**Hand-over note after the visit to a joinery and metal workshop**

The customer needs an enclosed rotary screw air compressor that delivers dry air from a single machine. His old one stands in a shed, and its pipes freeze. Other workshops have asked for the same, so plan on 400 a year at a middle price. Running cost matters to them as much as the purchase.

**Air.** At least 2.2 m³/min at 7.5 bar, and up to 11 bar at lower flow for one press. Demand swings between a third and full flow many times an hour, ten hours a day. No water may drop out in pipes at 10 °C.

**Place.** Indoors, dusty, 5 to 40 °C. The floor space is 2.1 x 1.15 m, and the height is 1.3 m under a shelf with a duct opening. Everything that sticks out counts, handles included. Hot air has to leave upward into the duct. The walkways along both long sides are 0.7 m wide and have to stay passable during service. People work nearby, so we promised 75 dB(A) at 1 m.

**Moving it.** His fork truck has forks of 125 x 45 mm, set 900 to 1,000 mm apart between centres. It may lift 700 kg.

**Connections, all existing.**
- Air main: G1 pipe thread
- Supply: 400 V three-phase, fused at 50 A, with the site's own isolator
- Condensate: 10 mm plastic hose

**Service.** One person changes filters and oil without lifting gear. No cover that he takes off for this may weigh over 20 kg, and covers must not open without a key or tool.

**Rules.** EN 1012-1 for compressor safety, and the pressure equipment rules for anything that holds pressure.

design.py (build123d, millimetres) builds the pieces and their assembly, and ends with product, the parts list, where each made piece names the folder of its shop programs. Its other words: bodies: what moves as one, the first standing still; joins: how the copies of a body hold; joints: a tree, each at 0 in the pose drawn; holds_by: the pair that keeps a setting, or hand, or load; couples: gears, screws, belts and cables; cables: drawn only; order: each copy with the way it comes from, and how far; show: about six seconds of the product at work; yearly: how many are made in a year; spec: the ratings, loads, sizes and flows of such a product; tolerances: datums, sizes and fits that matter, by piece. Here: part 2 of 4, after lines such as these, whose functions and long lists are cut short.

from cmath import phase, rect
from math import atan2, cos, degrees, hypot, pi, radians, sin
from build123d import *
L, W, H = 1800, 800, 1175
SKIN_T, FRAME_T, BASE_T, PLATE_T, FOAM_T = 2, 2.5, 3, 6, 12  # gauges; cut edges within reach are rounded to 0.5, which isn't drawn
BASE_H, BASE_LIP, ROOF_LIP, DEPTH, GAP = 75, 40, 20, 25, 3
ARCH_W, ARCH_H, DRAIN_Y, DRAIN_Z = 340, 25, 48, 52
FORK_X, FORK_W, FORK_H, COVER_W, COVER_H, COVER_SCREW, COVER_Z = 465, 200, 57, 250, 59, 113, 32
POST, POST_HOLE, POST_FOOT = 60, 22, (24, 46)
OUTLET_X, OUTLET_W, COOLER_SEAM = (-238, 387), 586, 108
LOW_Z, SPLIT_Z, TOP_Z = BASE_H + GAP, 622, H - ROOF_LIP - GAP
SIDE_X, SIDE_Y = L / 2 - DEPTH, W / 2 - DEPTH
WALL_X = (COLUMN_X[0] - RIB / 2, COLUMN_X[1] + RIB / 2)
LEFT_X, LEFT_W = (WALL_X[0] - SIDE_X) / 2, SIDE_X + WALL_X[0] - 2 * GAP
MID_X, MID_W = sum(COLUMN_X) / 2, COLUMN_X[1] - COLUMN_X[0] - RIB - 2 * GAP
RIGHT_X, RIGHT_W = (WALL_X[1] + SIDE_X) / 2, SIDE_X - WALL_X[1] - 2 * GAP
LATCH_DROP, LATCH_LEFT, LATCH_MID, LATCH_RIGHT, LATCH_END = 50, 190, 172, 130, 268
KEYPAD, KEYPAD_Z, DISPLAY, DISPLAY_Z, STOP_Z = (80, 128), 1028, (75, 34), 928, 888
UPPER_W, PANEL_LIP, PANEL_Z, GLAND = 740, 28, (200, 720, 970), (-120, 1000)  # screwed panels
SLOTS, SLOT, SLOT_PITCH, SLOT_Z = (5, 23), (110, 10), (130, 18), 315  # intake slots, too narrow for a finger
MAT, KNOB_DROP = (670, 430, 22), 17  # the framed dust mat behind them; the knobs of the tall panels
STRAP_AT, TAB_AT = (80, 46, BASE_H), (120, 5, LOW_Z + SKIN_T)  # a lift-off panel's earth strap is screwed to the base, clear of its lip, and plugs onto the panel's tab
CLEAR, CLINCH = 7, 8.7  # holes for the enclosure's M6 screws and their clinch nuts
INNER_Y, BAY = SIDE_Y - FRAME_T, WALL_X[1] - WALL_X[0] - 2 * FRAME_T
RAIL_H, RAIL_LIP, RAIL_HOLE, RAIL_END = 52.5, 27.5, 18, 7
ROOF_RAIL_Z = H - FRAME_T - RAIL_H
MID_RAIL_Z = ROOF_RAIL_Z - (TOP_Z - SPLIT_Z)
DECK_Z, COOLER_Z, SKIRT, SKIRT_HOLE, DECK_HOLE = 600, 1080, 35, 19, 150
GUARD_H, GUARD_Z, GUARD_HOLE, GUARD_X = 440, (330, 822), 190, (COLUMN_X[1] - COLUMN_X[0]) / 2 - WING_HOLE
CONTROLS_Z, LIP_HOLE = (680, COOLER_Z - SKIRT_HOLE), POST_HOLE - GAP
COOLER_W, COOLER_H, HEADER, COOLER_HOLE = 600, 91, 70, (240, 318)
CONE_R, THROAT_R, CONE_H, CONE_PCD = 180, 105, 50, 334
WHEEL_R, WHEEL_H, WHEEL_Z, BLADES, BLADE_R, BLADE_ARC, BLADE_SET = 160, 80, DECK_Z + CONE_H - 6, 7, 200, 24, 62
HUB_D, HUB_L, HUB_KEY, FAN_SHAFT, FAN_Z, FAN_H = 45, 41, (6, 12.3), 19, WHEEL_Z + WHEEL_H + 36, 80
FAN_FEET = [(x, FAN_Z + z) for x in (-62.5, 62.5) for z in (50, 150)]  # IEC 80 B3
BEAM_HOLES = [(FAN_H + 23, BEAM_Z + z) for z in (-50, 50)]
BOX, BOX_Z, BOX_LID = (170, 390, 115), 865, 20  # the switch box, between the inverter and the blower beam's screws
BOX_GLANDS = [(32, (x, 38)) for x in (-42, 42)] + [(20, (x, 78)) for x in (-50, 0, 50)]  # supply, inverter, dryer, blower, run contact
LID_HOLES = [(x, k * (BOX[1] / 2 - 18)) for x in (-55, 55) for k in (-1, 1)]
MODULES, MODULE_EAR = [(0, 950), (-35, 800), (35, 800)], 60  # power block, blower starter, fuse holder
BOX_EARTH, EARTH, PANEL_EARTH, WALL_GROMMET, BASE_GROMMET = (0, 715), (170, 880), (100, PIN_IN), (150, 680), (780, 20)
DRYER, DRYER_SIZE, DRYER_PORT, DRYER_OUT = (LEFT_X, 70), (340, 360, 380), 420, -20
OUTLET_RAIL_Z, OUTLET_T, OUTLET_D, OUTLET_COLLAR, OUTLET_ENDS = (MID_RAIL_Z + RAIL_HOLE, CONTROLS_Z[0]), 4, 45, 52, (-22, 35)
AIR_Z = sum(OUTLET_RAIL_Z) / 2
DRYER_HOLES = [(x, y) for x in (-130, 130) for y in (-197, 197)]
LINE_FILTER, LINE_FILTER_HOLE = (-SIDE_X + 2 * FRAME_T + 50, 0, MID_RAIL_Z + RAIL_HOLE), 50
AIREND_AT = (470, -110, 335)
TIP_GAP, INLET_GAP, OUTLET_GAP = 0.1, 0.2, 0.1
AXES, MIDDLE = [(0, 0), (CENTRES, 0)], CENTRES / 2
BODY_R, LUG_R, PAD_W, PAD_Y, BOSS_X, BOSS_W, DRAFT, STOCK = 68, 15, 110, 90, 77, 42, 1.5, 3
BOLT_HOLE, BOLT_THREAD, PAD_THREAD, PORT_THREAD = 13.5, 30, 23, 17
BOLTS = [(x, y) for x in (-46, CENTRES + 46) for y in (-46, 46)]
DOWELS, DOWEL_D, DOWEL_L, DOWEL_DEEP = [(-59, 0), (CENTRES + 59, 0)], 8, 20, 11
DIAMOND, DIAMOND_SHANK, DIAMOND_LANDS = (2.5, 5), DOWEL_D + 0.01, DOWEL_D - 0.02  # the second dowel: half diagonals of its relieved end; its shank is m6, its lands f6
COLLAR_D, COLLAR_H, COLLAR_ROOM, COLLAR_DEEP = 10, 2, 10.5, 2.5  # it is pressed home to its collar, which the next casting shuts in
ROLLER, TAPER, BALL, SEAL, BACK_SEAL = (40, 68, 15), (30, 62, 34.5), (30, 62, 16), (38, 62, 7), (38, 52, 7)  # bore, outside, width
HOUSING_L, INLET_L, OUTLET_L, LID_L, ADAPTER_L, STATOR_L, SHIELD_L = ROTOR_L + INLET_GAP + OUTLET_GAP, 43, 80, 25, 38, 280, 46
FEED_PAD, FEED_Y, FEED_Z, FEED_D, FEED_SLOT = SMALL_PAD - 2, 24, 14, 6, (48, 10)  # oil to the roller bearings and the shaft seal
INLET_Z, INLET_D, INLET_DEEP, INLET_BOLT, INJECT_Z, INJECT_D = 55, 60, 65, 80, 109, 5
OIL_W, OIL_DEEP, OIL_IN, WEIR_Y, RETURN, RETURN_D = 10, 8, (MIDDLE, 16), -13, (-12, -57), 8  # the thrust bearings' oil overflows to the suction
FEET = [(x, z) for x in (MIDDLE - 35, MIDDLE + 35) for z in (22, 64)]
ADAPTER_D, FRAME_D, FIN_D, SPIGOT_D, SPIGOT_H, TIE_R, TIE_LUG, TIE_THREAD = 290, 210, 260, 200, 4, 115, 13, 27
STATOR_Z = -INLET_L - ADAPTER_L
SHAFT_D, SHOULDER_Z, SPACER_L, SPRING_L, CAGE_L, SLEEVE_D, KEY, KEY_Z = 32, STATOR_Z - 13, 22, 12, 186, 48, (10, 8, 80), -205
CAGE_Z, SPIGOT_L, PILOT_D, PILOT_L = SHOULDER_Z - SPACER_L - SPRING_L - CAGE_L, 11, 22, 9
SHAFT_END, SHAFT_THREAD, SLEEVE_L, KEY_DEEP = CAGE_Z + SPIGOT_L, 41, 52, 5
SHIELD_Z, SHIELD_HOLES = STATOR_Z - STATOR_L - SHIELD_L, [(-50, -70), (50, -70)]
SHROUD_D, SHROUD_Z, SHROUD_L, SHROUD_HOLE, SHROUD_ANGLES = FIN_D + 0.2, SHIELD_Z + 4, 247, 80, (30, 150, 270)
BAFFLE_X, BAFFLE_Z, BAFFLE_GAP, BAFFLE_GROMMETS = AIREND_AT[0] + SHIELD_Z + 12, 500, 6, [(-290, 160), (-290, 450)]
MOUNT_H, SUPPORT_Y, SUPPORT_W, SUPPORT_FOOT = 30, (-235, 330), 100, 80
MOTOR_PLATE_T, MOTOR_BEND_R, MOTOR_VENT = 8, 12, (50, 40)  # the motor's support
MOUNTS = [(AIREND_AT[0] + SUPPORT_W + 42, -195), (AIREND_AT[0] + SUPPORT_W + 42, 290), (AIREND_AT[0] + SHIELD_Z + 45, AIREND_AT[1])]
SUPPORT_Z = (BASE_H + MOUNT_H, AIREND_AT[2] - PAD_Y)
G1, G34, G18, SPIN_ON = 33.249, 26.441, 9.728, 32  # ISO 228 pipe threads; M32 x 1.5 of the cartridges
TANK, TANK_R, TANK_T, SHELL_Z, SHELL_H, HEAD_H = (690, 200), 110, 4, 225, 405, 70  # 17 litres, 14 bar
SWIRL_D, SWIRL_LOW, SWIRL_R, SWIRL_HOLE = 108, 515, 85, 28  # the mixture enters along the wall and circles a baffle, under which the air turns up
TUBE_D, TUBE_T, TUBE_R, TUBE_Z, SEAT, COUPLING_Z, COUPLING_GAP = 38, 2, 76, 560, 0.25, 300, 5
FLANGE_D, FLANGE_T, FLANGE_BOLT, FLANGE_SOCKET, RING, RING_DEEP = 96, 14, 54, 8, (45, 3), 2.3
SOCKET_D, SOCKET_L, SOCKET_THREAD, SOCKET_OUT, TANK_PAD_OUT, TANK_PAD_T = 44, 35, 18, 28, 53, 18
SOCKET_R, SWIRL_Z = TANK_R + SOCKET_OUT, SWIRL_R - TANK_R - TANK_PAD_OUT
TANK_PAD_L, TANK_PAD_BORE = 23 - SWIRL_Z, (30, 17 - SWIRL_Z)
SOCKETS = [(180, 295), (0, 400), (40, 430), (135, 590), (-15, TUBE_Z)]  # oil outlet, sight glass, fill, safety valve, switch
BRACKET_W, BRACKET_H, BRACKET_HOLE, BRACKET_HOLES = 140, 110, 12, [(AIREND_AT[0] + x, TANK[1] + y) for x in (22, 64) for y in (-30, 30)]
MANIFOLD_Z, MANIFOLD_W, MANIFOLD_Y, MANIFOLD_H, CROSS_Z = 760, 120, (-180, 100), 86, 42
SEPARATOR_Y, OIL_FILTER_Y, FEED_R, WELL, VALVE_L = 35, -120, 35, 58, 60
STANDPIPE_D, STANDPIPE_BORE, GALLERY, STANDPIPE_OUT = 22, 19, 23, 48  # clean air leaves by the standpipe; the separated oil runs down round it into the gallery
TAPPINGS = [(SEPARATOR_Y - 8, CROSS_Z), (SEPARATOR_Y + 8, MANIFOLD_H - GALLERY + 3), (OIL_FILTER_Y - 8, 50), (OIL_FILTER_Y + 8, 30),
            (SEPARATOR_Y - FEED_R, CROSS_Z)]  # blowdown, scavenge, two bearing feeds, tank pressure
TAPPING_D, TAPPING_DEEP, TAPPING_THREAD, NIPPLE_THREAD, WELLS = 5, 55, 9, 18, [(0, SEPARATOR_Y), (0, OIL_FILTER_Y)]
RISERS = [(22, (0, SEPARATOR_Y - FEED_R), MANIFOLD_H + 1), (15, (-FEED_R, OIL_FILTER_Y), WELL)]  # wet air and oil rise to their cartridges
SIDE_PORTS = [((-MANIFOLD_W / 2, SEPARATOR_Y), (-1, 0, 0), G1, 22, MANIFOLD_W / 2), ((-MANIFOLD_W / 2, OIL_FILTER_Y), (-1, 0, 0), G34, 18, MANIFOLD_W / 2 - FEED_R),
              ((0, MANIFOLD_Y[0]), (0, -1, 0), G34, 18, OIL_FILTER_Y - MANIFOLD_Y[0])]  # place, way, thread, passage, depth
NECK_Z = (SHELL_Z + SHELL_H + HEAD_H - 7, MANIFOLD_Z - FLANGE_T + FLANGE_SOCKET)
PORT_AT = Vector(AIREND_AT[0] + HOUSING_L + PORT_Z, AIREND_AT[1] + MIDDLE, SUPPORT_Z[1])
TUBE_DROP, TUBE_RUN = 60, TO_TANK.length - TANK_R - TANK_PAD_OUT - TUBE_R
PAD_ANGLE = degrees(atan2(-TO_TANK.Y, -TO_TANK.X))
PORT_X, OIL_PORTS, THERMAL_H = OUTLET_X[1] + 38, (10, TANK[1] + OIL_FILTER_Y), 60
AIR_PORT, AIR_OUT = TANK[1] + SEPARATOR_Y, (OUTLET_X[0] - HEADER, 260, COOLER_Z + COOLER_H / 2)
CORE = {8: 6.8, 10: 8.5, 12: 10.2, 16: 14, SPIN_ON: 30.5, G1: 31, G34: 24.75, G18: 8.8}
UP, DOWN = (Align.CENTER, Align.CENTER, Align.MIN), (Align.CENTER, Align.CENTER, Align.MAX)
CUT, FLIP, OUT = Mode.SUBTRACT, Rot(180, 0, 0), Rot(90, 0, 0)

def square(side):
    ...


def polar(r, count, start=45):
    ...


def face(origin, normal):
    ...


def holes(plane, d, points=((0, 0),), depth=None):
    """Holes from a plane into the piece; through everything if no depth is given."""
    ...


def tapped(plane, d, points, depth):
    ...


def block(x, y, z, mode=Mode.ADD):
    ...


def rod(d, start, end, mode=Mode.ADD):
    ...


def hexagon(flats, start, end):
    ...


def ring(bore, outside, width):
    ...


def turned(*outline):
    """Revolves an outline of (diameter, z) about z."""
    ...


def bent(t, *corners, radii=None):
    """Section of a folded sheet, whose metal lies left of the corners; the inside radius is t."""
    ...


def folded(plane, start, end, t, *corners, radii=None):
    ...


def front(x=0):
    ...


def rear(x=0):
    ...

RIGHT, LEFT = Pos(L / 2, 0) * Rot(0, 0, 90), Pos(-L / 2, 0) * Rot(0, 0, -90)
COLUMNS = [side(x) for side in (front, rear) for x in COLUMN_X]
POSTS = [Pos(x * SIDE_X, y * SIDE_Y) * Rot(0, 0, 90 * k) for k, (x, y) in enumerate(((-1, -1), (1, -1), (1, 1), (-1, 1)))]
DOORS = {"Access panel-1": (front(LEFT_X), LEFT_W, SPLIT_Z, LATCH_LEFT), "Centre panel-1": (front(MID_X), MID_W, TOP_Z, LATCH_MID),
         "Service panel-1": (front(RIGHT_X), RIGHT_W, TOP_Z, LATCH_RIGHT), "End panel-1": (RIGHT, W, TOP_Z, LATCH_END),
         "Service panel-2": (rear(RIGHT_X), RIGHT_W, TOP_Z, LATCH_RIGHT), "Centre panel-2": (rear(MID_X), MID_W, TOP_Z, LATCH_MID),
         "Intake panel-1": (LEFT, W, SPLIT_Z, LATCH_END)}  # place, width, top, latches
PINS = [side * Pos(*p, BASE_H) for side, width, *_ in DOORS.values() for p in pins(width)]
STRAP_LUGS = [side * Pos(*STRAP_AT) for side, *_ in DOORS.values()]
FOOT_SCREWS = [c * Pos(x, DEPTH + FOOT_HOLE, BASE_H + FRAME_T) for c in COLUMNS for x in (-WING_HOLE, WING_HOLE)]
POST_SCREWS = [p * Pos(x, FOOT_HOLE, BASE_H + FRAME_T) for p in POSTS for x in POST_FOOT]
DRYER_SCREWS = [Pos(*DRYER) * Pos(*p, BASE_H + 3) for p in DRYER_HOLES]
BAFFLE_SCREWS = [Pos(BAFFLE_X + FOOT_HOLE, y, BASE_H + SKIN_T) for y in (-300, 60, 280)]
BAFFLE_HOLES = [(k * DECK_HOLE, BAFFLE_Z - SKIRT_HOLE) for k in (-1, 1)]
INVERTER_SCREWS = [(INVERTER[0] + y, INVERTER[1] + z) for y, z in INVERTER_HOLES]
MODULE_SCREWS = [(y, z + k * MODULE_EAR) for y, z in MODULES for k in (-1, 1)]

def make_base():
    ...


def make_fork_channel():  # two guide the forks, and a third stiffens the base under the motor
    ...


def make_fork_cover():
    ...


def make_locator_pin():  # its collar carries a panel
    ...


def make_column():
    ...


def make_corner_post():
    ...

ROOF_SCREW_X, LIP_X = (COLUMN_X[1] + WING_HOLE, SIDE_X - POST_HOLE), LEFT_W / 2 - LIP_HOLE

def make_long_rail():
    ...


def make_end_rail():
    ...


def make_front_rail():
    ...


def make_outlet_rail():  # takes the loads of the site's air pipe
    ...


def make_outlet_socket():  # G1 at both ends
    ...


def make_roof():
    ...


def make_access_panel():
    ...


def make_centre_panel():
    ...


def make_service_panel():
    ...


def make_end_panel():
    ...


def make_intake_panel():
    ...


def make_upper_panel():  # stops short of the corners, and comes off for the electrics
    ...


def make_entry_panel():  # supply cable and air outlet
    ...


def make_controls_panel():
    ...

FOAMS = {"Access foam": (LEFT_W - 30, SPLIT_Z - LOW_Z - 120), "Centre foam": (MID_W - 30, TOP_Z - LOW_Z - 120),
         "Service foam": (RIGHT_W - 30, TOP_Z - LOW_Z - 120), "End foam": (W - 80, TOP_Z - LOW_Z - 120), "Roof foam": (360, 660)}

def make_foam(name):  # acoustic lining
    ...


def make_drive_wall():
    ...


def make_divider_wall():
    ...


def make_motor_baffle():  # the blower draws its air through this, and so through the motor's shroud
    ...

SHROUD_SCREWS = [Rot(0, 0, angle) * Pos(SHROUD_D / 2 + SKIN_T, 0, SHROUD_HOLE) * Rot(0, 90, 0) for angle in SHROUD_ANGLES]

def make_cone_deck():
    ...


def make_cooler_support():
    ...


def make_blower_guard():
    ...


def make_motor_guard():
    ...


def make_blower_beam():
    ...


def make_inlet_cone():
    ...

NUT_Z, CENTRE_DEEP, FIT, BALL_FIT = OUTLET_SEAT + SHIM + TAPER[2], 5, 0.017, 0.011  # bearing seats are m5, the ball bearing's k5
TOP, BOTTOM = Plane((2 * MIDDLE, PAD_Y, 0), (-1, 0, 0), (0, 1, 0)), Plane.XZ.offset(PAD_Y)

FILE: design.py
# Its pilot centres it in the male shaft, on whose end it is drawn home with 215 Nm at most; a wave spring holds the motor's rotor against its collar.
EXTENSION = [(PILOT_D - 1, SPIGOT_L + PILOT_L - 1), (PILOT_D - 0.01, SPIGOT_L + PILOT_L - 2), (PILOT_D - 0.01, SPIGOT_L), (SHAFT_D - 0.2, SPIGOT_L), (SHAFT_D - 0.2, 0),
             (SLEEVE_D, 0), (SLEEVE_D, 3 - SLEEVE_L), (BALL[0] + 7, 3 - SLEEVE_L), (BALL[0] + 7, -SLEEVE_L),
             (BALL[0] + BALL_FIT, -SLEEVE_L), (BALL[0] + BALL_FIT, -SLEEVE_L - BALL[2]), (BALL[0] - 2, -SLEEVE_L - BALL[2] - 1)]

def make_shaft_extension():
    return turned((17, EXTENSION[0][1]), *EXTENSION, (17, EXTENSION[-1][1]))


def make_airend_support():
    x, (low, top) = AIREND_AT[0] + SUPPORT_W, SUPPORT_Z
    with BuildPart() as support:
        add(folded(Plane.XZ, -SUPPORT_Y[1], -SUPPORT_Y[0], PLATE_T, (x + SUPPORT_FOOT, low + PLATE_T), (x, low + PLATE_T), (x, top), (AIREND_AT[0], top)))
        holes(Plane.XY, BOLT_HOLE, [(AIREND_AT[0] + z, AIREND_AT[1] + y) for y, z in FEET])
        holes(Plane.XY, 11, MOUNTS[:2])
        holes(Plane.XY, BRACKET_HOLE, BRACKET_HOLES)
    return support.part


def make_motor_support():
    low = SUPPORT_Z[0] - AIREND_AT[2]
    with BuildPart() as support:
        add(folded(Plane.XZ, -70, 70, MOTOR_PLATE_T, (-MOTOR_PLATE_T, SHIELD_HOLES[0][1] + 22), (-MOTOR_PLATE_T, low), (SUPPORT_FOOT, low), radii=[MOTOR_BEND_R]))
        with BuildSketch(Plane.YZ), Locations((0, -TIE_R)):
            RectangleRounded(*MOTOR_VENT, 10)  # air for the lowest fins
        extrude(amount=-MOTOR_PLATE_T, mode=CUT)
        holes(Plane.YZ, 11, SHIELD_HOLES)
        holes(Plane.XY, 11, [(MOUNTS[2][0] - AIREND_AT[0] - SHIELD_Z, 0)])
    return support.part


def make_tank_bracket():  # welded to the shell along its floor and both cheeks, whose square ends leave the vee for the weld
    y, low, start = BRACKET_W / 2, SUPPORT_Z[1], AIREND_AT[0] - TANK[0]
    reach = -(TANK_R ** 2 - (y - PLATE_T) ** 2) ** 0.5
    with BuildPart() as bracket:
        add(folded(Plane.YZ, start, PLATE_T + 2 - TANK_R, PLATE_T, (-y, low + BRACKET_H), (-y, low), (y, low), (y, low + BRACKET_H)))
        for cheek in ((-y, PLATE_T - y), (y - PLATE_T, y)):
            block((start, reach), cheek, (low + 3 * PLATE_T, low + BRACKET_H))
        holes(Plane.XY.offset(low + PLATE_T), 2 * TANK_R, depth=PLATE_T)
        holes(Plane.XY, BRACKET_HOLE, [(x - TANK[0], y - TANK[1]) for x, y in BRACKET_HOLES])
    return bracket.part


def on_tank(angle, z, r=SOCKET_R):
    return Rot(0, 0, angle) * Pos(r, 0, z) * Rot(0, 90, 0)


def make_tank_shell():
    with BuildPart() as shell:
        add(ring(2 * (TANK_R - TANK_T), 2 * TANK_R, SHELL_H))
        for angle, z in [*SOCKETS, (PAD_ANGLE, TUBE_Z)]:
            holes(on_tank(angle, z - SHELL_Z, TANK_R), TUBE_D + SEAT, depth=20)
    return shell.part


HEAD_LINE, HEAD_RADII = [((TUBE_D + SEAT) / 2, 0), (36, 0), (TANK_R, 35), (TANK_R, HEAD_H)], [40, 35]


def make_tank_head():
    with BuildPart() as head:
        with BuildSketch(Plane.XZ):
            add(bent(TANK_T, *HEAD_LINE, radii=HEAD_RADII))
        revolve(axis=Axis.Z)
    return head.part


def make_tank_socket():  # G3/4
    with BuildPart() as socket:
        rod(TUBE_D, -SOCKET_L, 0)
        rod(SOCKET_D, -SOCKET_OUT, 0)
        holes(Plane.XY, CORE[G34])
        holes(Plane.XY, G34, depth=SOCKET_THREAD)
    return socket.part


def make_tank_pad():  # its end is shut, and the mixture leaves sideways
    with BuildPart() as pad:
        rod(FLANGE_D, -TANK_PAD_T, 0)
        rod(SOCKET_D, -TANK_PAD_OUT, 0)
        rod(TUBE_D, -TANK_PAD_L, 0)
        holes(Plane.XY, TANK_PAD_BORE[0], depth=TANK_PAD_BORE[1])
        holes(face((0, TUBE_D / 2, SWIRL_Z), (0, 1, 0)), SWIRL_HOLE, depth=TUBE_D / 2)
        holes(Plane.XY, 10, square(FLANGE_BOLT))
    return pad.part


HEAD_SLOPE = (HEAD_LINE[2][1] - HEAD_LINE[1][1]) / (HEAD_LINE[2][0] - HEAD_LINE[1][0])
SWIRL_L = SHELL_Z + SHELL_H + HEAD_H - (SWIRL_D / 2 - HEAD_LINE[1][0]) * HEAD_SLOPE - TANK_T * hypot(1, HEAD_SLOPE) - SWIRL_LOW


def make_tank_baffle():  # hangs from the upper head, round the outlet
    return ring(SWIRL_D - 2 * TUBE_T, SWIRL_D, SWIRL_L)


def make_tank_neck():
    return ring(TUBE_D - 2 * TUBE_T, TUBE_D, NECK_Z[1] - NECK_Z[0])


def make_pipe_flange():
    with BuildPart() as flange:
        rod(FLANGE_D, -FLANGE_T, 0)
        holes(Plane.XY, TUBE_D - 2 * TUBE_T)
        holes(Plane.XY, RING[0] + 2 * RING[1], depth=RING_DEEP)  # O-ring
        rod(TUBE_D + SEAT, -FLANGE_T, FLANGE_SOCKET - FLANGE_T, CUT)
        holes(Plane.XY, 11, square(FLANGE_BOLT))
    return flange.part


def pipe(path):
    with BuildPart() as tube:
        with BuildSketch(Plane(path @ 0, z_dir=path % 0)):
            Circle(TUBE_D / 2)
            Circle(TUBE_D / 2 - TUBE_T, mode=CUT)
        sweep(path=path)
    return tube.part


# A flexible coupling joins the two tubes. It takes up their errors of length and angle, and the tank is set to them before its bracket is screwed down.
TUBE_INSET, TUBE_RISE, RISER_L = FLANGE_T - FLANGE_SOCKET, COUPLING_Z - COUPLING_GAP / 2 - PORT_AT.Z, TUBE_Z - TUBE_R - COUPLING_Z - COUPLING_GAP / 2


def make_discharge_tube():
    with BuildLine() as path:
        drop = Line((0, 0, -TUBE_INSET), (0, 0, -TUBE_DROP))
        loop = TangentArc(drop @ 1, (2 * TUBE_R, 0, -TUBE_DROP), tangent=(0, 0, -1))
        Line(loop @ 1, (2 * TUBE_R, 0, TUBE_RISE))
    return pipe(path.wire())


def make_riser_tube():
    with BuildLine() as path:
        FilletPolyline((0, 0, 0), (0, 0, RISER_L + TUBE_R), (TUBE_R + TUBE_RUN - TUBE_INSET, 0, RISER_L + TUBE_R), radius=TUBE_R)
    return pipe(path.wire())

def make_manifold():
    half, top = MANIFOLD_W / 2, Plane.XY.offset(MANIFOLD_H)
    with BuildPart() as manifold:
        block((-half, half), MANIFOLD_Y, (0, MANIFOLD_H))
        tapped(FLIP, 10, square(FLANGE_BOLT), PAD_THREAD)
        for d, at, depth in RISERS:
            holes(top, d, [at], depth)
        holes(top, CORE[SPIN_ON], WELLS[:1], GALLERY)
        holes(top, STANDPIPE_D, WELLS[:1], WELL)
        holes(top, CORE[SPIN_ON], WELLS[1:], WELL)
        holes(top, SPIN_ON, WELLS, NIPPLE_THREAD)
        for at, normal, thread, d, depth in SIDE_PORTS:
            tapped(face((*at, CROSS_Z), normal), thread, [(0, 0)], PORT_THREAD)
            holes(face((*at, CROSS_Z), normal), d, depth=depth)
        tapped(Plane.YZ.offset(half), G18, TAPPINGS, TAPPING_THREAD)
        holes(Plane.YZ.offset(half), TAPPING_D, TAPPINGS, TAPPING_DEEP)
    return manifold.part

STANDPIPE = [(STANDPIPE_D - 1, STANDPIPE_OUT + GALLERY), (STANDPIPE_D, STANDPIPE_OUT + GALLERY - 1), (STANDPIPE_D, 2), (STANDPIPE_D + 3, 2), (STANDPIPE_D + 3, 0),
             (STANDPIPE_D + 0.05, 0), (STANDPIPE_D + 0.05, -9), (STANDPIPE_D - 1, -10)]


def make_standpipe():
    return turned((STANDPIPE_BORE, STANDPIPE[0][1]), *STANDPIPE, (STANDPIPE_BORE, STANDPIPE[-1][1]))


# Bought parts, modelled by their outsides and passages
def bolt(d, length, flats, head, flange=0):
    with BuildPart() as part:
        add(hexagon(flats, 0, head))
        rod(d, -length, 0)
        if flange:
            rod(flange, 0, 1.2)
    return part.part


def cap_screw(d, length):
    with BuildPart() as part:
        rod(1.5 * d, 0, d)
        rod(d, -length, 0)
        add(hexagon(d - 2, d / 2, d), mode=CUT)
    return part.part


def nut(d, flats, height, collar=0):
    with BuildPart() as part:
        add(hexagon(flats, 0, height))
        if collar:
            rod(flats - 1, height, height + collar)
        holes(Plane.XY, d)
    return part.part


def make_shaft_nut():
    with BuildPart() as part:
        add(ring(TAPER[0], 45, 9))
        with PolarLocations(45 / 2, 4):
            Box(4, 5, 9, align=UP, mode=CUT)
    return part.part


def fitting(thread, stud, flats, head, body=(), bore=0):
    """A threaded stud under a hexagon, with a round body (diameter, length) on top."""
    with BuildPart() as part:
        add(bolt(thread, stud, flats, head))
        if body:
            rod(body[0], head, body[1])
        if bore:
            holes(Plane.XY, bore)
    return part.part


def make_temperature_switch():
    with BuildPart() as switch:
        add(fitting(G34, 12, 32, 10, (18, 32)))
        rod(10, -60, 0)  # its probe stands in the discharge air
    return switch.part


GRIP, CAM_L = DEPTH + 2 * FRAME_T, 35


def make_latch_body():
    with BuildPart() as body:
        rod(22, 0.2 - GRIP, 0)
        block((-10, 10), (-11, 11), (-GRIP, 0), Mode.INTERSECT)
        add(turned((0, 0), (28, 0), (28, 2), (24, 4), (0, 4)))
        holes(Plane.XY, 14.1)
        holes(Plane.XY.offset(4), 18, depth=6)
    return body.part


def make_latch_spindle():
    with BuildPart() as spindle:
        rod(14, -GRIP, 0)
        rod(17.6, -1.9, 3)
        block((-1, 1), (-7, 7), (0.5, 3), CUT)  # key slot
    return spindle.part


def make_latch_cam():
    with BuildPart() as cam:
        with BuildSketch(), Locations((0, CAM_L / 2 - 4.5)):
            SlotOverall(CAM_L + 9, 18, rotation=90)
        extrude(amount=-4)
        add(hexagon(10, -8, -4))
    return cam.part


def make_earth_tab():  # welded on by its foot; its blade takes a push-on socket
    with BuildPart() as tab:
        for y, z in (((0, 10), (0, 0.8)), ((9.2, 10), (0, 4.8)), ((9.2, 20), (4, 4.8))):
            block((-3.15, 3.15), y, z)
    return tab.part


def make_intake_mat():  # its frame keeps it off the slots, so that its whole face works
    x, y = MAT[0] / 2 - 10, MAT[1] / 2 - 10
    with BuildPart() as mat:
        Box(*MAT, align=UP)
        for z in ((0, 4), (14, MAT[2])):
            block((-x, x), (-y, y), z, CUT)
    return mat.part


def instrument(size, deep):
    with BuildPart() as case:
        with BuildSketch():
            RectangleRounded(*size, 3)
        extrude(amount=5)
        Box(size[0] - 5.4, size[1] - 5.4, deep, align=DOWN)
    return case.part


def instrument_clamp(size):
    with BuildPart() as frame:
        with BuildSketch(Plane.XY.offset(-SKIN_T)):
            Rectangle(size[0] + 2, size[1] + 2)
            Rectangle(size[0] - 5.4, size[1] - 5.4, mode=CUT)
        extrude(amount=-8)
    return frame.part


SCREEN, SCREEN_Y = (58, 32), 25


def make_keypad():
    with BuildPart() as keypad:
        add(instrument(KEYPAD, 20))
        with Locations((0, SCREEN_Y, 5)):
            Box(*SCREEN, 2, mode=CUT)
        with BuildSketch(Plane.XY.offset(5)):
            with Locations((0, -27)), GridLocations(17, 55, 4, 2):
                SlotOverall(13, 7)  # menu keys above, start and stop below
            with Locations((0, -26)):
                Circle(5)
                with PolarLocations(14, 4):
                    RegularPolygon(5, 3)
            with Locations((25, -38)):
                Circle(6)
        extrude(amount=1)
    return keypad.part


def make_display():
    with BuildPart() as display:
        add(instrument(DISPLAY, 60))
        with Locations((-8, 0, 5)):
            Box(44, 18, 2, mode=CUT)
        with Locations((26, 0, 5)), GridLocations(0, 13, 1, 2):
            Box(10, 8, 2)
    return display.part


def make_stop_body():
    with BuildPart() as body:
        rod(29.5, 0, 11)
        rod(22, -13, 0)
        rod(18.3, 5, 11, CUT)
    return body.part


def make_stop_head():
    with BuildPart() as head:
        add(turned((0, 10), (18, 10), (18, 18), (30, 18), (40, 30), (40, 36), (34, 39), (20, 39), (18, 38), (0, 38)))
    return head.part


def make_stop_contacts():
    with BuildPart() as contacts:
        block((-15, 15), (-15, 15), (-19, -13))
        with GridLocations(10, 0, 2, 1):
            block((-4.8, 4.8), (-19, 19), (-47, -19))
    return contacts.part


def make_cooler():  # brazed oil and air cores side by side; their fins are too fine to draw
    x, y, mid = (OUTLET_X[0] - HEADER, OUTLET_X[1] + HEADER), COOLER_W / 2, COOLER_H / 2
    with BuildPart() as cooler:
        block(x, (-y, y), (0, COOLER_H))
        block(x, (COOLER_SEAM - 1.5, COOLER_SEAM + 1.5), (COOLER_H - 4, COOLER_H), CUT)
        block((MID_X - COOLER_HOLE[0] - 20, MID_X + COOLER_HOLE[0] + 20), (-y - 32, y + 32), (0, 3))
        holes(Plane.XY, CLEAR, [(MID_X + i * COOLER_HOLE[0], k * COOLER_HOLE[1]) for i in (-1, 1) for k in (-1, 1)])
        for ys in ((COOLER_SEAM + 10, y - 10), (10 - y, OIL_PORTS[0] + 25), (OIL_PORTS[1] - 25, COOLER_SEAM - 10)):
            block((x[0] + 20, x[1] - 10), ys, (20, COOLER_H - 10), CUT)
        block((x[0] + 20, OUTLET_X[0]), OIL_PORTS, (20, COOLER_H - 10), CUT)
        holes(FLIP, G1, [(PORT_X, -AIR_PORT)], 20)
        holes(FLIP, 24, [(PORT_X, -p) for p in OIL_PORTS], 20)
        holes(FLIP, 6, [(PORT_X, -p) for p in THERMAL_SCREWS], 16)
        holes(face((*AIR_OUT[:2], mid), (-1, 0, 0)), G1, depth=20)
    return cooler.part


THERMAL_SCREWS = (OIL_PORTS[0] - 35, OIL_PORTS[1] + 35)


def make_thermal_valve():  # its wax element opens a bypass between the two passages while the oil is cold
    with BuildPart() as valve:
        block((-25, 25), (OIL_PORTS[0] - 24, OIL_PORTS[1] + 24), (-THERMAL_H, 0))
        block((-12, 12), (THERMAL_SCREWS[0] - 10, THERMAL_SCREWS[1] + 10), (-8, 0))
        with Locations(*[(0, y) for y in OIL_PORTS]):
            rod(24, 0, 10)
            rod(G34, -THERMAL_H, 16 - THERMAL_H, CUT)
        holes(Plane.XY, 18, [(0, y) for y in OIL_PORTS])
        holes(Plane.XY, 6.6, [(0, y) for y in THERMAL_SCREWS])
    return valve.part


STATOR_BOSSES = [Pos(0, 0, SHROUD_Z - STATOR_Z) * p * Pos(0, 0, FIN_D / 2 - SHROUD_D / 2 - SKIN_T - 0.1) for p in SHROUD_SCREWS]


def make_stator():
    with BuildPart() as stator:
        rod(FRAME_D, -STATOR_L, 0)
        rod(SPIGOT_D - 0.05, -STATOR_L - SPIGOT_H + 0.5, SPIGOT_H - 0.5)
        with PolarLocations(FIN_D / 2, 36), Locations((0, 0, -STATOR_L / 2)):
            Box(30, 3, STATOR_L - 40, align=(Align.MAX, Align.CENTER, Align.CENTER))
        for place in STATOR_BOSSES:
            with Locations(place):
                rod(14, -30, 0)
            holes(place * Pos(0, 0, 1), 6, depth=15)
        block((-35, 35), (95, 138), (-70, -15))  # the leads come out here
        holes(Plane.XY, 111.2)
        rod(180, -55, 10, CUT)
        rod(180, -STATOR_L - 10, 55 - STATOR_L, CUT)
    return stator.part


def make_motor_rotor():
    with BuildPart() as cage:
        rod(110, 8, CAGE_L - 8)
        rod(100, 0, CAGE_L)
        holes(Plane.XY, SHAFT_D + 0.02)
        block((0, SHAFT_D / 2 + 3.3), (-5.02, 5.02), (0, CAGE_L), CUT)
    return cage.part


def make_key():
    with BuildPart() as key:
        with BuildSketch():
            SlotOverall(KEY[2], KEY[0])
        extrude(amount=KEY[1])
    return key.part


def make_diamond_dowel():  # its lands stand across the line between the dowels
    across, along = DIAMOND
    with BuildPart() as dowel:
        rod(DIAMOND_SHANK, -DOWEL_L / 2, 0)
        rod(COLLAR_D, 0, COLLAR_H)
        with BuildSketch():
            Circle(DIAMOND_LANDS / 2)
            Polygon((across, 0), (0, along), (-across, 0), (0, -along), mode=Mode.INTERSECT)
        extrude(amount=DOWEL_L / 2)
    return dowel.part


def race(size, inner):
    pitch = (size[0] + size[1]) / 2
    return ring(size[0], pitch - 0.05, size[2]) if inner else ring(pitch, size[1], size[2])


def ball_race(inner):
    with BuildPart() as part:
        add(ring(BALL[0], BALL[0] + 10, BALL[2]) if inner else ring(BALL[1] - 10, BALL[1], BALL[2]))
        with Locations((0, 0, BALL[2] / 2)):
            Torus((BALL[0] + BALL[1]) / 4, 4.7 if inner else 4.75, mode=Mode.ADD if inner else CUT)
    return part.part


def make_inlet_valve():  # its poppet closes against reverse flow; its solenoid blows the tank down
    with BuildPart() as valve:
        Box(PAD_W - 6, PAD_W - 6, 14, align=UP)
        add(turned((0, 14), (84, 14), (80, 95), (63, 100), (63, 130), (0, 130)))
        block((-18, 18), (-85, -35), (45, 85))
        holes(Plane.XY, 55)
        rod(71, 0, RING_DEEP, CUT)
        holes(Plane.XY, BOLT_HOLE, square(INLET_BOLT))
    return valve.part


def make_air_filter():
    return turned((63, 0), (75, 0), (75, 45), (190, 45), (200, 55), (200, 205), (190, 215), (80, 215), (80, 235), (72, 235), (72, 205), (180, 205), (180, 55), (63, 55))


def cartridge(d, height):
    with BuildPart() as can:
        rod(d, 0, height)
        fillet(can.edges().group_by(Axis.Z)[-1], 15)
        rod(d - 6, 18, height - 15, CUT)
        add(ring(2 * FEED_R - 24, 2 * FEED_R + 24, 5), mode=CUT)
        holes(Plane.XY.offset(18), SPIN_ON, depth=18)
        holes(Plane.XY.offset(18), 12, polar(FEED_R, 8, 0), 18)
    return can.part


def check_valve(thread, flats, bore):
    with BuildPart() as valve:
        add(fitting(thread, 14, flats, VALVE_L, bore=bore))
        rod(thread, VALVE_L - 16, VALVE_L, CUT)
    return valve.part


def make_blower_wheel():
    top = SKIN_T + WHEEL_H
    with BuildPart() as wheel:
        add(ring(2 * THROAT_R + 12, 2 * WHEEL_R, SKIN_T))
        with BuildSketch(Plane.XY.offset(SKIN_T)), PolarLocations(THROAT_R + 8, BLADES), Locations(Rot(0, 0, BLADE_SET)):
            SlotArc(CenterArc((0, BLADE_R), BLADE_R + 1, -90, BLADE_ARC, mode=Mode.PRIVATE), SKIN_T)
        extrude(amount=WHEEL_H)
        rod(2 * WHEEL_R, top, top + FRAME_T)
        rod(HUB_D, FAN_Z - WHEEL_Z - HUB_L, FAN_Z - WHEEL_Z)
        holes(Plane.XY, FAN_SHAFT)
        block((0, HUB_KEY[1]), (-HUB_KEY[0] / 2, HUB_KEY[0] / 2), (0, H), CUT)  # DIN 6885 keyway
    return wheel.part


def make_fan_motor():
    with BuildPart() as motor:
        rod(136, 10, 175)
        rod(62, 2, 10)
        rod(156, 175, 237)
        with PolarLocations(70, 18, 10), Locations((0, 0, 98)):
            Box(14, 3, 154)
        block((-49, 49), (-124, -55), (35, 133))  # terminal box
        block((-76, 76), (FAN_H - 10, FAN_H), (35, 165))
        block((-40, 40), (50, FAN_H - 10), (35, 165))
        holes(Plane.XZ.offset(10 - FAN_H), 10, [(x, z - FAN_Z) for x, z in FAN_FEET], 10)
        rod(25.1, 0, 200, CUT)
        rod(70.6, 40, 140, CUT)
    return motor.part


def make_fan_shaft():
    with BuildPart() as shaft:
        rod(FAN_SHAFT - 0.01, 1 - HUB_L, 0)
        rod(25, 0, 195)
        rod(70, 40.2, 139.8)
        block((0, FAN_SHAFT / 2 + 2.5), (-2.99, 2.99), (-35, -5))
        rod(6, -HUB_L, 18 - HUB_L, CUT)
    return shaft.part


def make_pipe_coupling():  # a steel band with two grip rings round a rubber sleeve, drawn shut by two screws
    with BuildPart() as coupling:
        rod(56, -31, 31)
        block((-22, 22), (-44, -20), (-27, 27))
        holes(Plane.XY, TUBE_D)
    return coupling.part


def make_drain_valve():
    with BuildPart() as valve:
        add(fitting(G34, 12, 32, 26))
        with Locations(face((0, 0, 16), (1, 0, 0))):
            rod(12, 0, 36)
    return valve.part


def wall_unit(width, height, deep, screws):
    with BuildPart() as unit:
        Box(width, height - 45, deep, align=UP)
        Box(width, height, 3, align=UP)
        holes(Plane.XY, CLEAR, screws)
    return unit.part


def make_dryer():
    with BuildPart() as dryer:
        Box(*DRYER_SIZE, align=UP)
        fillet(dryer.edges().filter_by(Axis.Z), 20)
        Box(DRYER_SIZE[0] - 40, DRYER_SIZE[1] + 64, 3, align=UP)
        holes(Plane.XY, CLEAR, DRYER_HOLES)
        for place, depth in ((face((0, -DRYER_SIZE[1] / 2, DRYER_PORT - BASE_H), (0, -1, 0)), 300), (Pos(0, DRYER_OUT, DRYER_SIZE[2]), 40)):
            holes(place, 25, depth=depth)
            holes(place, G1, depth=18)
        holes(Plane.XY.offset(DRYER_SIZE[2]), G18, [(0, 100)], 30)
    return dryer.part


def make_line_filters():
    with BuildPart() as filters:
        Box(100, 220, 50)
        with GridLocations(0, 104, 1, 2):
            add(turned((0, -260), (50, -260), (86, -230), (86, -25), (0, -25)))
        holes(Plane.XZ, 25)
        for k in (-1, 1):
            holes(face((0, k * 110, 0), (0, k, 0)), G1, depth=18)
        holes(Plane.YZ.offset(-35), 6, [(-LINE_FILTER_HOLE, 0), (LINE_FILTER_HOLE, 0)], 15)
    return filters.part


def make_valve_body():
    with BuildPart() as body:
        with Locations(OUT):
            add(hexagon(40, -37, 37))
        rod(17, 0, 38)
        holes(Plane.XZ, 25)
        for k in (-1, 1):
            holes(face((0, k * 37, 0), (0, k, 0)), G1, depth=16)
        Sphere(17.65, mode=CUT)
        rod(10.2, 0, 38, CUT)
    return body.part


def make_valve_handle():
    with BuildPart() as handle:
        Sphere(17.5)
        rod(10, 0, 55)
        holes(Plane.XZ, 25)
        block((-10, 10), (-10, 115), (52, 57))
    return handle.part


def hose_end(thread, flats, bore, outside):
    with BuildPart() as end:
        add(fitting(thread, 14, flats, 14, (outside + 5, 42), bore))
        rod(outside, 18, 42, CUT)
    return end.part


def hose(route, bore, outside, radius):
    """The route runs from one port's face to the other's."""
    a, b, c, d = [Vector(p) for p in (*route[:2], *route[-2:])]
    with BuildPart() as tube:
        with BuildLine() as path:
            FilletPolyline(a + (b - a).normalized() * 18, *route[1:-1], d + (c - d).normalized() * 18, radius=radius)
        with BuildSketch(Plane(a + (b - a).normalized() * 18, z_dir=b - a)):
            Circle(outside / 2)
            Circle(bore / 2, mode=CUT)
        sweep(path=path.line)
    return tube.part


def ends(routes):
    return [face(a, Vector(b) - Vector(a)) for route in routes.values() for a, b in (route[:2], route[:-3:-1])]


AIR_HOSE, OIL_HOSE = (25, 32, 100), (19, 26, 85)  # bore, outside, bend radius
PORT_LEVEL, MANIFOLD_X, THERMAL_Z = MANIFOLD_Z + CROSS_Z, TANK[0] - MANIFOLD_W / 2, COOLER_Z - THERMAL_H
FILTER_X, _, FILTER_Z = LINE_FILTER
AIR_ROUTES = {
    "Cooler hose": [(MANIFOLD_X - VALVE_L, AIR_PORT, PORT_LEVEL), (PORT_X, AIR_PORT, PORT_LEVEL), (PORT_X, AIR_PORT, COOLER_Z)],
    "Filter hose": [AIR_OUT, (FILTER_X, *AIR_OUT[1:]), (FILTER_X, AIR_OUT[1], FILTER_Z), (FILTER_X, 110, FILTER_Z)],
    "Dryer hose": [(FILTER_X, -110, FILTER_Z), (FILTER_X, -260, FILTER_Z), (DRYER[0], -260, DRYER_PORT), (DRYER[0], DRYER[1] - DRYER_SIZE[1] / 2, DRYER_PORT)],
    "Outlet hose": [(DRYER[0], DRYER[1] + DRYER_OUT, BASE_H + DRYER_SIZE[2]), (DRYER[0], DRYER[1] + DRYER_OUT, AIR_Z), (LEFT_X, INNER_Y - OUTLET_T + OUTLET_ENDS[0], AIR_Z)]}
OIL_ROUTES = {
    "Sump hose": [(TANK[0] - SOCKET_R, TANK[1], SOCKETS[0][1]), (PORT_X, TANK[1], SOCKETS[0][1]), (PORT_X, TANK[1], 540), (PORT_X, OIL_PORTS[0], 800), (PORT_X, OIL_PORTS[0], THERMAL_Z)],
    "Return hose": [(PORT_X, OIL_PORTS[1], THERMAL_Z), (PORT_X, OIL_PORTS[1], PORT_LEVEL), (MANIFOLD_X - VALVE_L, OIL_PORTS[1], PORT_LEVEL)],
    "Injection hose": [(TANK[0], TANK[1] + MANIFOLD_Y[0], PORT_LEVEL), (TANK[0], -320, PORT_LEVEL), (AIREND_AT[0] + INJECT_Z, -320, AIREND_AT[2]), (AIREND_AT[0] + INJECT_Z, AIREND_AT[1] - BOSS_X, AIREND_AT[2])]}

# Places
AIREND = Plane(AIREND_AT, (0, 1, 0), (1, 0, 0)).location
ROTORS = [AIREND * Pos(*axis, INLET_GAP) for axis in AXES]
MALE, VESSEL, FAN, CONTROLS = ROTORS[0], Pos(*TANK), Pos(MID_X, 0), front(LEFT_X)
MANIFOLD, INLET = VESSEL * Pos(0, 0, MANIFOLD_Z), Pos(AIREND_AT[0] + INLET_Z, AIREND_AT[1] + MIDDLE, AIREND_AT[2] + PAD_Y)
TANK_PORTS = [VESSEL * on_tank(*s) for s in SOCKETS] + [VESSEL * Pos(0, 0, SHELL_Z - HEAD_H - SOCKET_OUT) * FLIP]

TANK_PAD, COUPLING = VESSEL * on_tank(PAD_ANGLE, TUBE_Z, TANK_R + TANK_PAD_OUT), Pos(PORT_AT.X + 2 * TUBE_R, PORT_AT.Y, COUPLING_Z)
FLANGES = [Pos(PORT_AT), TANK_PAD * FLIP, MANIFOLD]
LATCHES = [side * Pos(k * x, 0, top - LATCH_DROP) * OUT for side, _, top, x in DOORS.values() for k in (-1, 1)]
KNOBS = [side * Pos(0, 0, top - KNOB_DROP) * OUT for side, _, top, _ in DOORS.values() if top == TOP_Z]
EARTH_TABS = [side * Pos(*TAB_AT) for side, *_ in DOORS.values()]
COVERS = [side(x) * Pos(0, 0, COVER_Z) * OUT for side in (front, rear) for x in (-FORK_X, FORK_X)]
DRAINS = [RIGHT * Pos(y, 0, DRAIN_Z) * OUT for y in (-DRAIN_Y, DRAIN_Y)]
KEYPAD_AT, DISPLAY_AT, STOP_AT = [CONTROLS * Pos(0, 0, z) * OUT for z in (KEYPAD_Z, DISPLAY_Z, STOP_Z)]
DRIVE_WALL, GLAND_AT = Plane((WALL_X[0], 0, 0), (0, -1, 0), (-1, 0, 0)).location, rear(LEFT_X) * Pos(GLAND[0], 0, GLAND[1]) * OUT
SWITCH_BOX, AIR_SOCKET, NIPPLE_HEX = DRIVE_WALL * Pos(0, BOX_Z), rear(LEFT_X) * Pos(0, DEPTH + FRAME_T + OUTLET_T, AIR_Z) * OUT, 12

GLANDS = [GLAND_AT] + [SWITCH_BOX * Pos(x, -BOX[1] / 2, z) * OUT for _, (x, z) in BOX_GLANDS]
VALVE_AT = Pos((AIR_SOCKET * Pos(0, 0, OUTLET_ENDS[1] + NIPPLE_HEX + 37)).position)  # outside the entry panel
LUGS = [DRIVE_WALL * Pos(-EARTH[0], EARTH[1]), CONTROLS * Pos(*PANEL_EARTH, TOP_Z - SKIN_T) * FLIP, DRIVE_WALL * Pos(-BOX_EARTH[0], BOX_EARTH[1], SKIN_T)] + STRAP_LUGS
BLOWDOWN, *TUBE_ENDS, TANK_SENSOR = [MANIFOLD * face((MANIFOLD_W / 2, *p), (1, 0, 0)) for p in TAPPINGS]
TUBE_ENDS += [AIREND * Pos(*OIL_IN, HOUSING_L + OUTLET_L + LID_L), AIREND * face((MIDDLE, FEED_PAD, FEED_Z - INLET_L), (0, 1, 0))]
GROMMETS = [DRIVE_WALL * Pos(-WALL_GROMMET[0], WALL_GROMMET[1]), Pos(*BASE_GROMMET, BASE_H)] + [face((BAFFLE_X, *p), (-1, 0, 0)) for p in BAFFLE_GROMMETS]
SIDES, BOTH, POST_Y = (front, rear), (-1, 1), SIDE_Y - POST_HOLE


def behind(side, xs, zs, y=DEPTH):
    """Screws that go inward behind the skin."""
    return [side * Pos(x, y, z) * OUT for x in xs for z in zs]


def across_bay(points):
    return [face((x, *p), (k, 0, 0)) for x, k in zip(WALL_X, BOTH) for p in points]


FIXINGS = [  # M6 x 12 screws: what they hold, the sheet that has their clinch nuts, their grip, their places
    ("columns", "Base-1", FRAME_T + BASE_T, FOOT_SCREWS), ("posts", "Base-1", FRAME_T + BASE_T, POST_SCREWS), ("dryer", "Base-1", 3 + BASE_T, DRYER_SCREWS),
    ("straps", "Base-1", 1 + BASE_T, [p * Pos(0, 0, 1) for p in STRAP_LUGS]),
    ("covers", "Base-1", SKIN_T + BASE_T, [c * Pos(k * COVER_SCREW, 0, SKIN_T) for c in COVERS for k in BOTH]),
    ("walls", "Cone deck-1", 2 * FRAME_T, across_bay([(k * DECK_HOLE, DECK_Z - SKIRT_HOLE) for k in BOTH])),
    ("cone", "Cone deck-1", SKIN_T + FRAME_T, [FAN * Pos(*p, DECK_Z + SKIN_T) for p in polar(CONE_PCD / 2, 6, 0)]),
    ("beam", "Blower beam-1", 2 * FRAME_T, across_bay(BEAM_HOLES)),
    ("baffle", "Base-1", SKIN_T + BASE_T, BAFFLE_SCREWS), ("duct", "Motor baffle-1", FRAME_T + SKIN_T, [DRIVE_WALL * Pos(-y, z) for y, z in BAFFLE_HOLES]),
    *[(what, "Drive wall-1", t + FRAME_T, [DRIVE_WALL * Pos(-y, z, t) for y, z in points])
      for what, t, points in (("inverter", 3, INVERTER_SCREWS), ("electrics", 3 + SKIN_T, MODULE_SCREWS), ("electrics", 1, [EARTH]), ("electrics", 1 + SKIN_T, [BOX_EARTH]))],
    ("lid", "Switch box-1", 2 * SKIN_T, [SWITCH_BOX * Pos(*p, BOX[2] + SKIN_T) for p in LID_HOLES]),
    ("outlet", "Outlet rail-1", FRAME_T + OUTLET_T, behind(rear(LEFT_X), (-LIP_X, LIP_X), OUTLET_RAIL_Z)),
    ("earth", "Controls panel-1", 1 + SKIN_T, [LUGS[1] * Pos(0, 0, 1)]),
    ("controls", "Controls panel-1", FRAME_T + SKIN_T, [p * FLIP for p in behind(CONTROLS, (-LIP_X, LIP_X), CONTROLS_Z, DEPTH + FRAME_T)]),
    ("rails", "Front rail-1", 2 * FRAME_T, behind(CONTROLS, (-LIP_X, LIP_X), [MID_RAIL_Z + RAIL_HOLE])),
    *[(what, sheet, 2 * FRAME_T, behind(LEFT, (-POST_Y, POST_Y), [z + RAIL_HOLE])) for what, sheet, z in (("rails", "End rail-3", MID_RAIL_Z), ("roof", "End rail-1", ROOF_RAIL_Z))],
    *[("panels", sheet, SKIN_T + FRAME_T, behind(side, [x], zs, DEPTH - SKIN_T)) for sheet, side, x, zs in (
        ("Corner post-1", LEFT, POST_Y, PANEL_Z[1:]), ("Corner post-4", LEFT, -POST_Y, PANEL_Z[1:]),
        ("Corner post-4", rear(LEFT_X), LIP_X, PANEL_Z[::2]), ("Column-3", rear(LEFT_X), -LIP_X, PANEL_Z[::2]))]]
for n, side, k, sheet in zip((1, 2), SIDES, BOTH, ("Drive wall-1", "Divider wall-1")):
    FIXINGS += [
        ("deck", "Cone deck-1", 3 * FRAME_T, behind(side(MID_X), (-GUARD_X, GUARD_X), [DECK_Z - SKIRT_HOLE])),
        ("supports", f"Cooler support-{n}", 3 * FRAME_T, behind(side(MID_X), (-GUARD_X, GUARD_X), [COOLER_Z - SKIRT_HOLE])),
        ("cooler", f"Cooler support-{n}", 3 + FRAME_T, [FAN * Pos(i * COOLER_HOLE[0], k * COOLER_HOLE[1], COOLER_Z + 3) for i in BOTH]),
        ("roof", f"Long rail-{n}", 2 * FRAME_T, behind(side(), [-k * x for x in ROOF_SCREW_X], [ROOF_RAIL_Z + RAIL_HOLE])),
        *[("guards", sheet, SKIN_T + 2 * FRAME_T, behind(s(MID_X + k * GUARD_X), [0], [z + i * GUARD_HOLE for z in GUARD_Z for i in BOTH], DEPTH - SKIN_T)) for s in SIDES]]
NUTS = [(sheet, p * Pos(0, 0, -grip) * FLIP) for _, sheet, grip, places in FIXINGS for p in places]
AT = {  # what goes in along its own z
    "Sheet screw": [p for *_, places in FIXINGS for p in places], "Clinch nut": [p for _, p in NUTS], "Fork cover": COVERS, "Tank socket": TANK_PORTS,
    "Tube fitting": TUBE_ENDS, "Air hose end": ends(AIR_ROUTES), "Oil hose end": ends(OIL_ROUTES), "Grommet": GROMMETS,
    "Shroud screw": [AIREND * Pos(0, 0, SHROUD_Z) * p for p in SHROUD_SCREWS],
    "Filter screw": [LEFT * Pos(k * LINE_FILTER_HOLE, DEPTH + FRAME_T, FILTER_Z) * OUT for k in (-1, 1)],
    "Thermal screw": [Pos(PORT_X, y, COOLER_Z - 8) * FLIP for y in THERMAL_SCREWS],
    "Adapter screw": [AIREND * Pos(*p, STATOR_Z + SPIGOT_H * (hypot(*p) < SPIGOT_D / 2)) * FLIP for p in BOLTS],
    "Housing screw": [AIREND * Pos(*p, HOUSING_L + OUTLET_L + LID_L) for p in BOLTS],
    "Tie screw": [AIREND * Pos(*p, SHIELD_Z) * FLIP for p in polar(TIE_R, 4)],
    "Shield screw": [AIREND * Pos(*p, SHIELD_Z - MOTOR_PLATE_T) * FLIP for p in SHIELD_HOLES],
    "Foot screw": [AIREND * BOTTOM.location * Pos(*p, PLATE_T) for p in FEET],
    "Inlet screw": [INLET * Pos(*p, 14) for p in square(INLET_BOLT)],
    "Flange screw": [f * Pos(*p, -FLANGE_T) * FLIP for f in FLANGES for p in square(FLANGE_BOLT)],
    "Bracket screw": [Pos(*p, SUPPORT_Z[1] + PLATE_T) for p in BRACKET_HOLES],
    "Bracket nut": [Pos(*p, SUPPORT_Z[1] - PLATE_T) * FLIP for p in BRACKET_HOLES],
    "Base nut": [Pos(*p, BASE_H - BASE_T) * FLIP for p in MOUNTS],
    "Mount screw": [Pos(*p, SUPPORT_Z[0] + t) for p, t in zip(MOUNTS, (PLATE_T, PLATE_T, MOTOR_PLATE_T))],
    "Fan nut": [FAN * Pos(x, FAN_H - 10, z) * OUT for x, z in FAN_FEET],
    "Fan screw": [FAN * Pos(x, FAN_H + FRAME_T, z) * OUT * FLIP for x, z in FAN_FEET]}

if __name__ == "__main__":
    def each(places, piece):
        return [place * piece for place in places]

    m10, m10_nut, tube_fitting = bolt(10, 25, 16, 6.4), nut(10, 16, 8.4, 3), fitting(G18, 7, 13, 8, (12, 20), 4)
    module = [(0, -MODULE_EAR), (0, MODULE_EAR)]
    lining = Pos(0, SKIN_T + FOAM_T, LOW_Z + 30) * OUT
    assembly = Compound(children=[
        make_base(),  # Base-1
        *each([Pos(x, 0) for x in (-FORK_X, FORK_X, MOUNTS[2][0] + FORK_W / 2 + 30)], make_fork_channel()),  # Fork channel
        *each(COVERS, make_fork_cover()),  # Fork cover
        *each(PINS, make_locator_pin()),  # Locator pin
        *each(COLUMNS, make_column()),  # Column
        *each(POSTS, make_corner_post()),  # Corner post
        Pos(0, 0, H) * make_roof(),  # Roof-1
        *each([side * Pos(0, 0, ROOF_RAIL_Z) for side in (front(), rear())], make_long_rail()),  # Long rail
        *each([LEFT * Pos(0, 0, ROOF_RAIL_Z), RIGHT * Pos(0, 0, ROOF_RAIL_Z), LEFT * Pos(0, 0, MID_RAIL_Z)], make_end_rail()),  # End rail
        CONTROLS * Pos(0, 0, MID_RAIL_Z) * make_front_rail(),  # Front rail-1
        rear(LEFT_X) * Pos(0, 0, AIR_Z) * make_outlet_rail(),  # Outlet rail-1
        AIR_SOCKET * make_outlet_socket(),  # Outlet socket-1
        CONTROLS * make_controls_panel(),  # Controls panel-1
        CONTROLS * make_access_panel(),  # Access panel-1
        *each([front(MID_X), rear(MID_X)], make_centre_panel()),  # Centre panel
        *each([front(RIGHT_X), rear(RIGHT_X)], make_service_panel()),  # Service panel
        RIGHT * make_end_panel(),  # End panel-1
        LEFT * make_intake_panel(),  # Intake panel-1
        LEFT * make_upper_panel(),  # Upper panel-1
        rear(LEFT_X) * make_entry_panel(),  # Entry panel-1
        CONTROLS * lining * Pos(0, FOAMS["Access foam"][1] / 2) * make_foam("Access foam"),  # Access foam-1
        *each([side(MID_X) * lining * Pos(0, FOAMS["Centre foam"][1] / 2) for side in (front, rear)], make_foam("Centre foam")),  # Centre foam
        *each([side(RIGHT_X) * lining * Pos(0, FOAMS["Service foam"][1] / 2) for side in (front, rear)], make_foam("Service foam")),  # Service foam
        RIGHT * lining * Pos(0, FOAMS["End foam"][1] / 2) * make_foam("End foam"),  # End foam-1
        *each([Pos(x, 0, H - FRAME_T - FOAM_T) for x in (-650, 650)], make_foam("Roof foam")),  # Roof foam
        *each(LATCHES, make_latch_body()),  # Latch body
        *each(LATCHES, make_latch_spindle()),  # Latch spindle
        *each([p * Pos(0, 0, -GRIP) for p in LATCHES], make_latch_cam()),  # Latch cam
        *each([p * Pos(0, 0, -SKIN_T - 5) for p in LATCHES], nut(22, 27, 5)),  # Latch nut
        *each(KNOBS, turned((0, -10), (6, -10), (6, 0), (14, 0), (14, 8), (30, 14), (30, 22), (24, 25), (0, 25))),  # Panel knob
        *each([p * Pos(0, 0, -SKIN_T) for p in KNOBS], turned((0, -25), (20, -25), (20, 0), (6, 0), (6, -9), (0, -9))),  # Panel magnet
        *each(EARTH_TABS, make_earth_tab()),  # Earth tab

        LEFT * Pos(0, SKIN_T + MAT[2], SLOT_Z) * OUT * make_intake_mat(),  # Intake mat-1
        Pos(WALL_X[0], 0) * make_drive_wall(),  # Drive wall-1
        Pos(WALL_X[1], 0) * Rot(0, 0, 180) * make_divider_wall(),  # Divider wall-1
        make_motor_baffle(),  # Motor baffle-1
        FAN * Pos(0, 0, DECK_Z) * make_cone_deck(),  # Cone deck-1
        *each([side(MID_X) * Pos(0, 0, COOLER_Z) for side in (front, rear)], make_cooler_support()),  # Cooler support
        *each([side(MID_X) * Pos(0, 0, GUARD_Z[0]) for side in (front, rear)], make_motor_guard()),  # Motor guard
        *each([side(MID_X) * Pos(0, 0, GUARD_Z[1]) for side in (front, rear)], make_blower_guard()),  # Blower guard
        FAN * make_blower_beam(),  # Blower beam-1
        FAN * Pos(0, 0, DECK_Z) * make_inlet_cone(),  # Inlet cone-1
        FAN * Pos(0, 0, WHEEL_Z) * make_blower_wheel(),  # Blower wheel-1
        FAN * Pos(0, 0, FAN_Z - HUB_L - 4) * ring(6.4, 30, 4),  # Hub washer-1
        FAN * Pos(0, 0, FAN_Z - HUB_L - 4) * FLIP * bolt(6, 20, 10, 4),  # Hub screw-1
        FAN * Pos(0, 0, FAN_Z) * make_fan_motor(),  # Fan motor-1
        FAN * Pos(0, 0, FAN_Z) * make_fan_shaft(),  # Fan shaft-1
        Pos(0, 0, COOLER_Z) * make_cooler(),  # Cooler-1
        Pos(PORT_X, 0, COOLER_Z) * make_thermal_valve(),  # Thermal valve-1
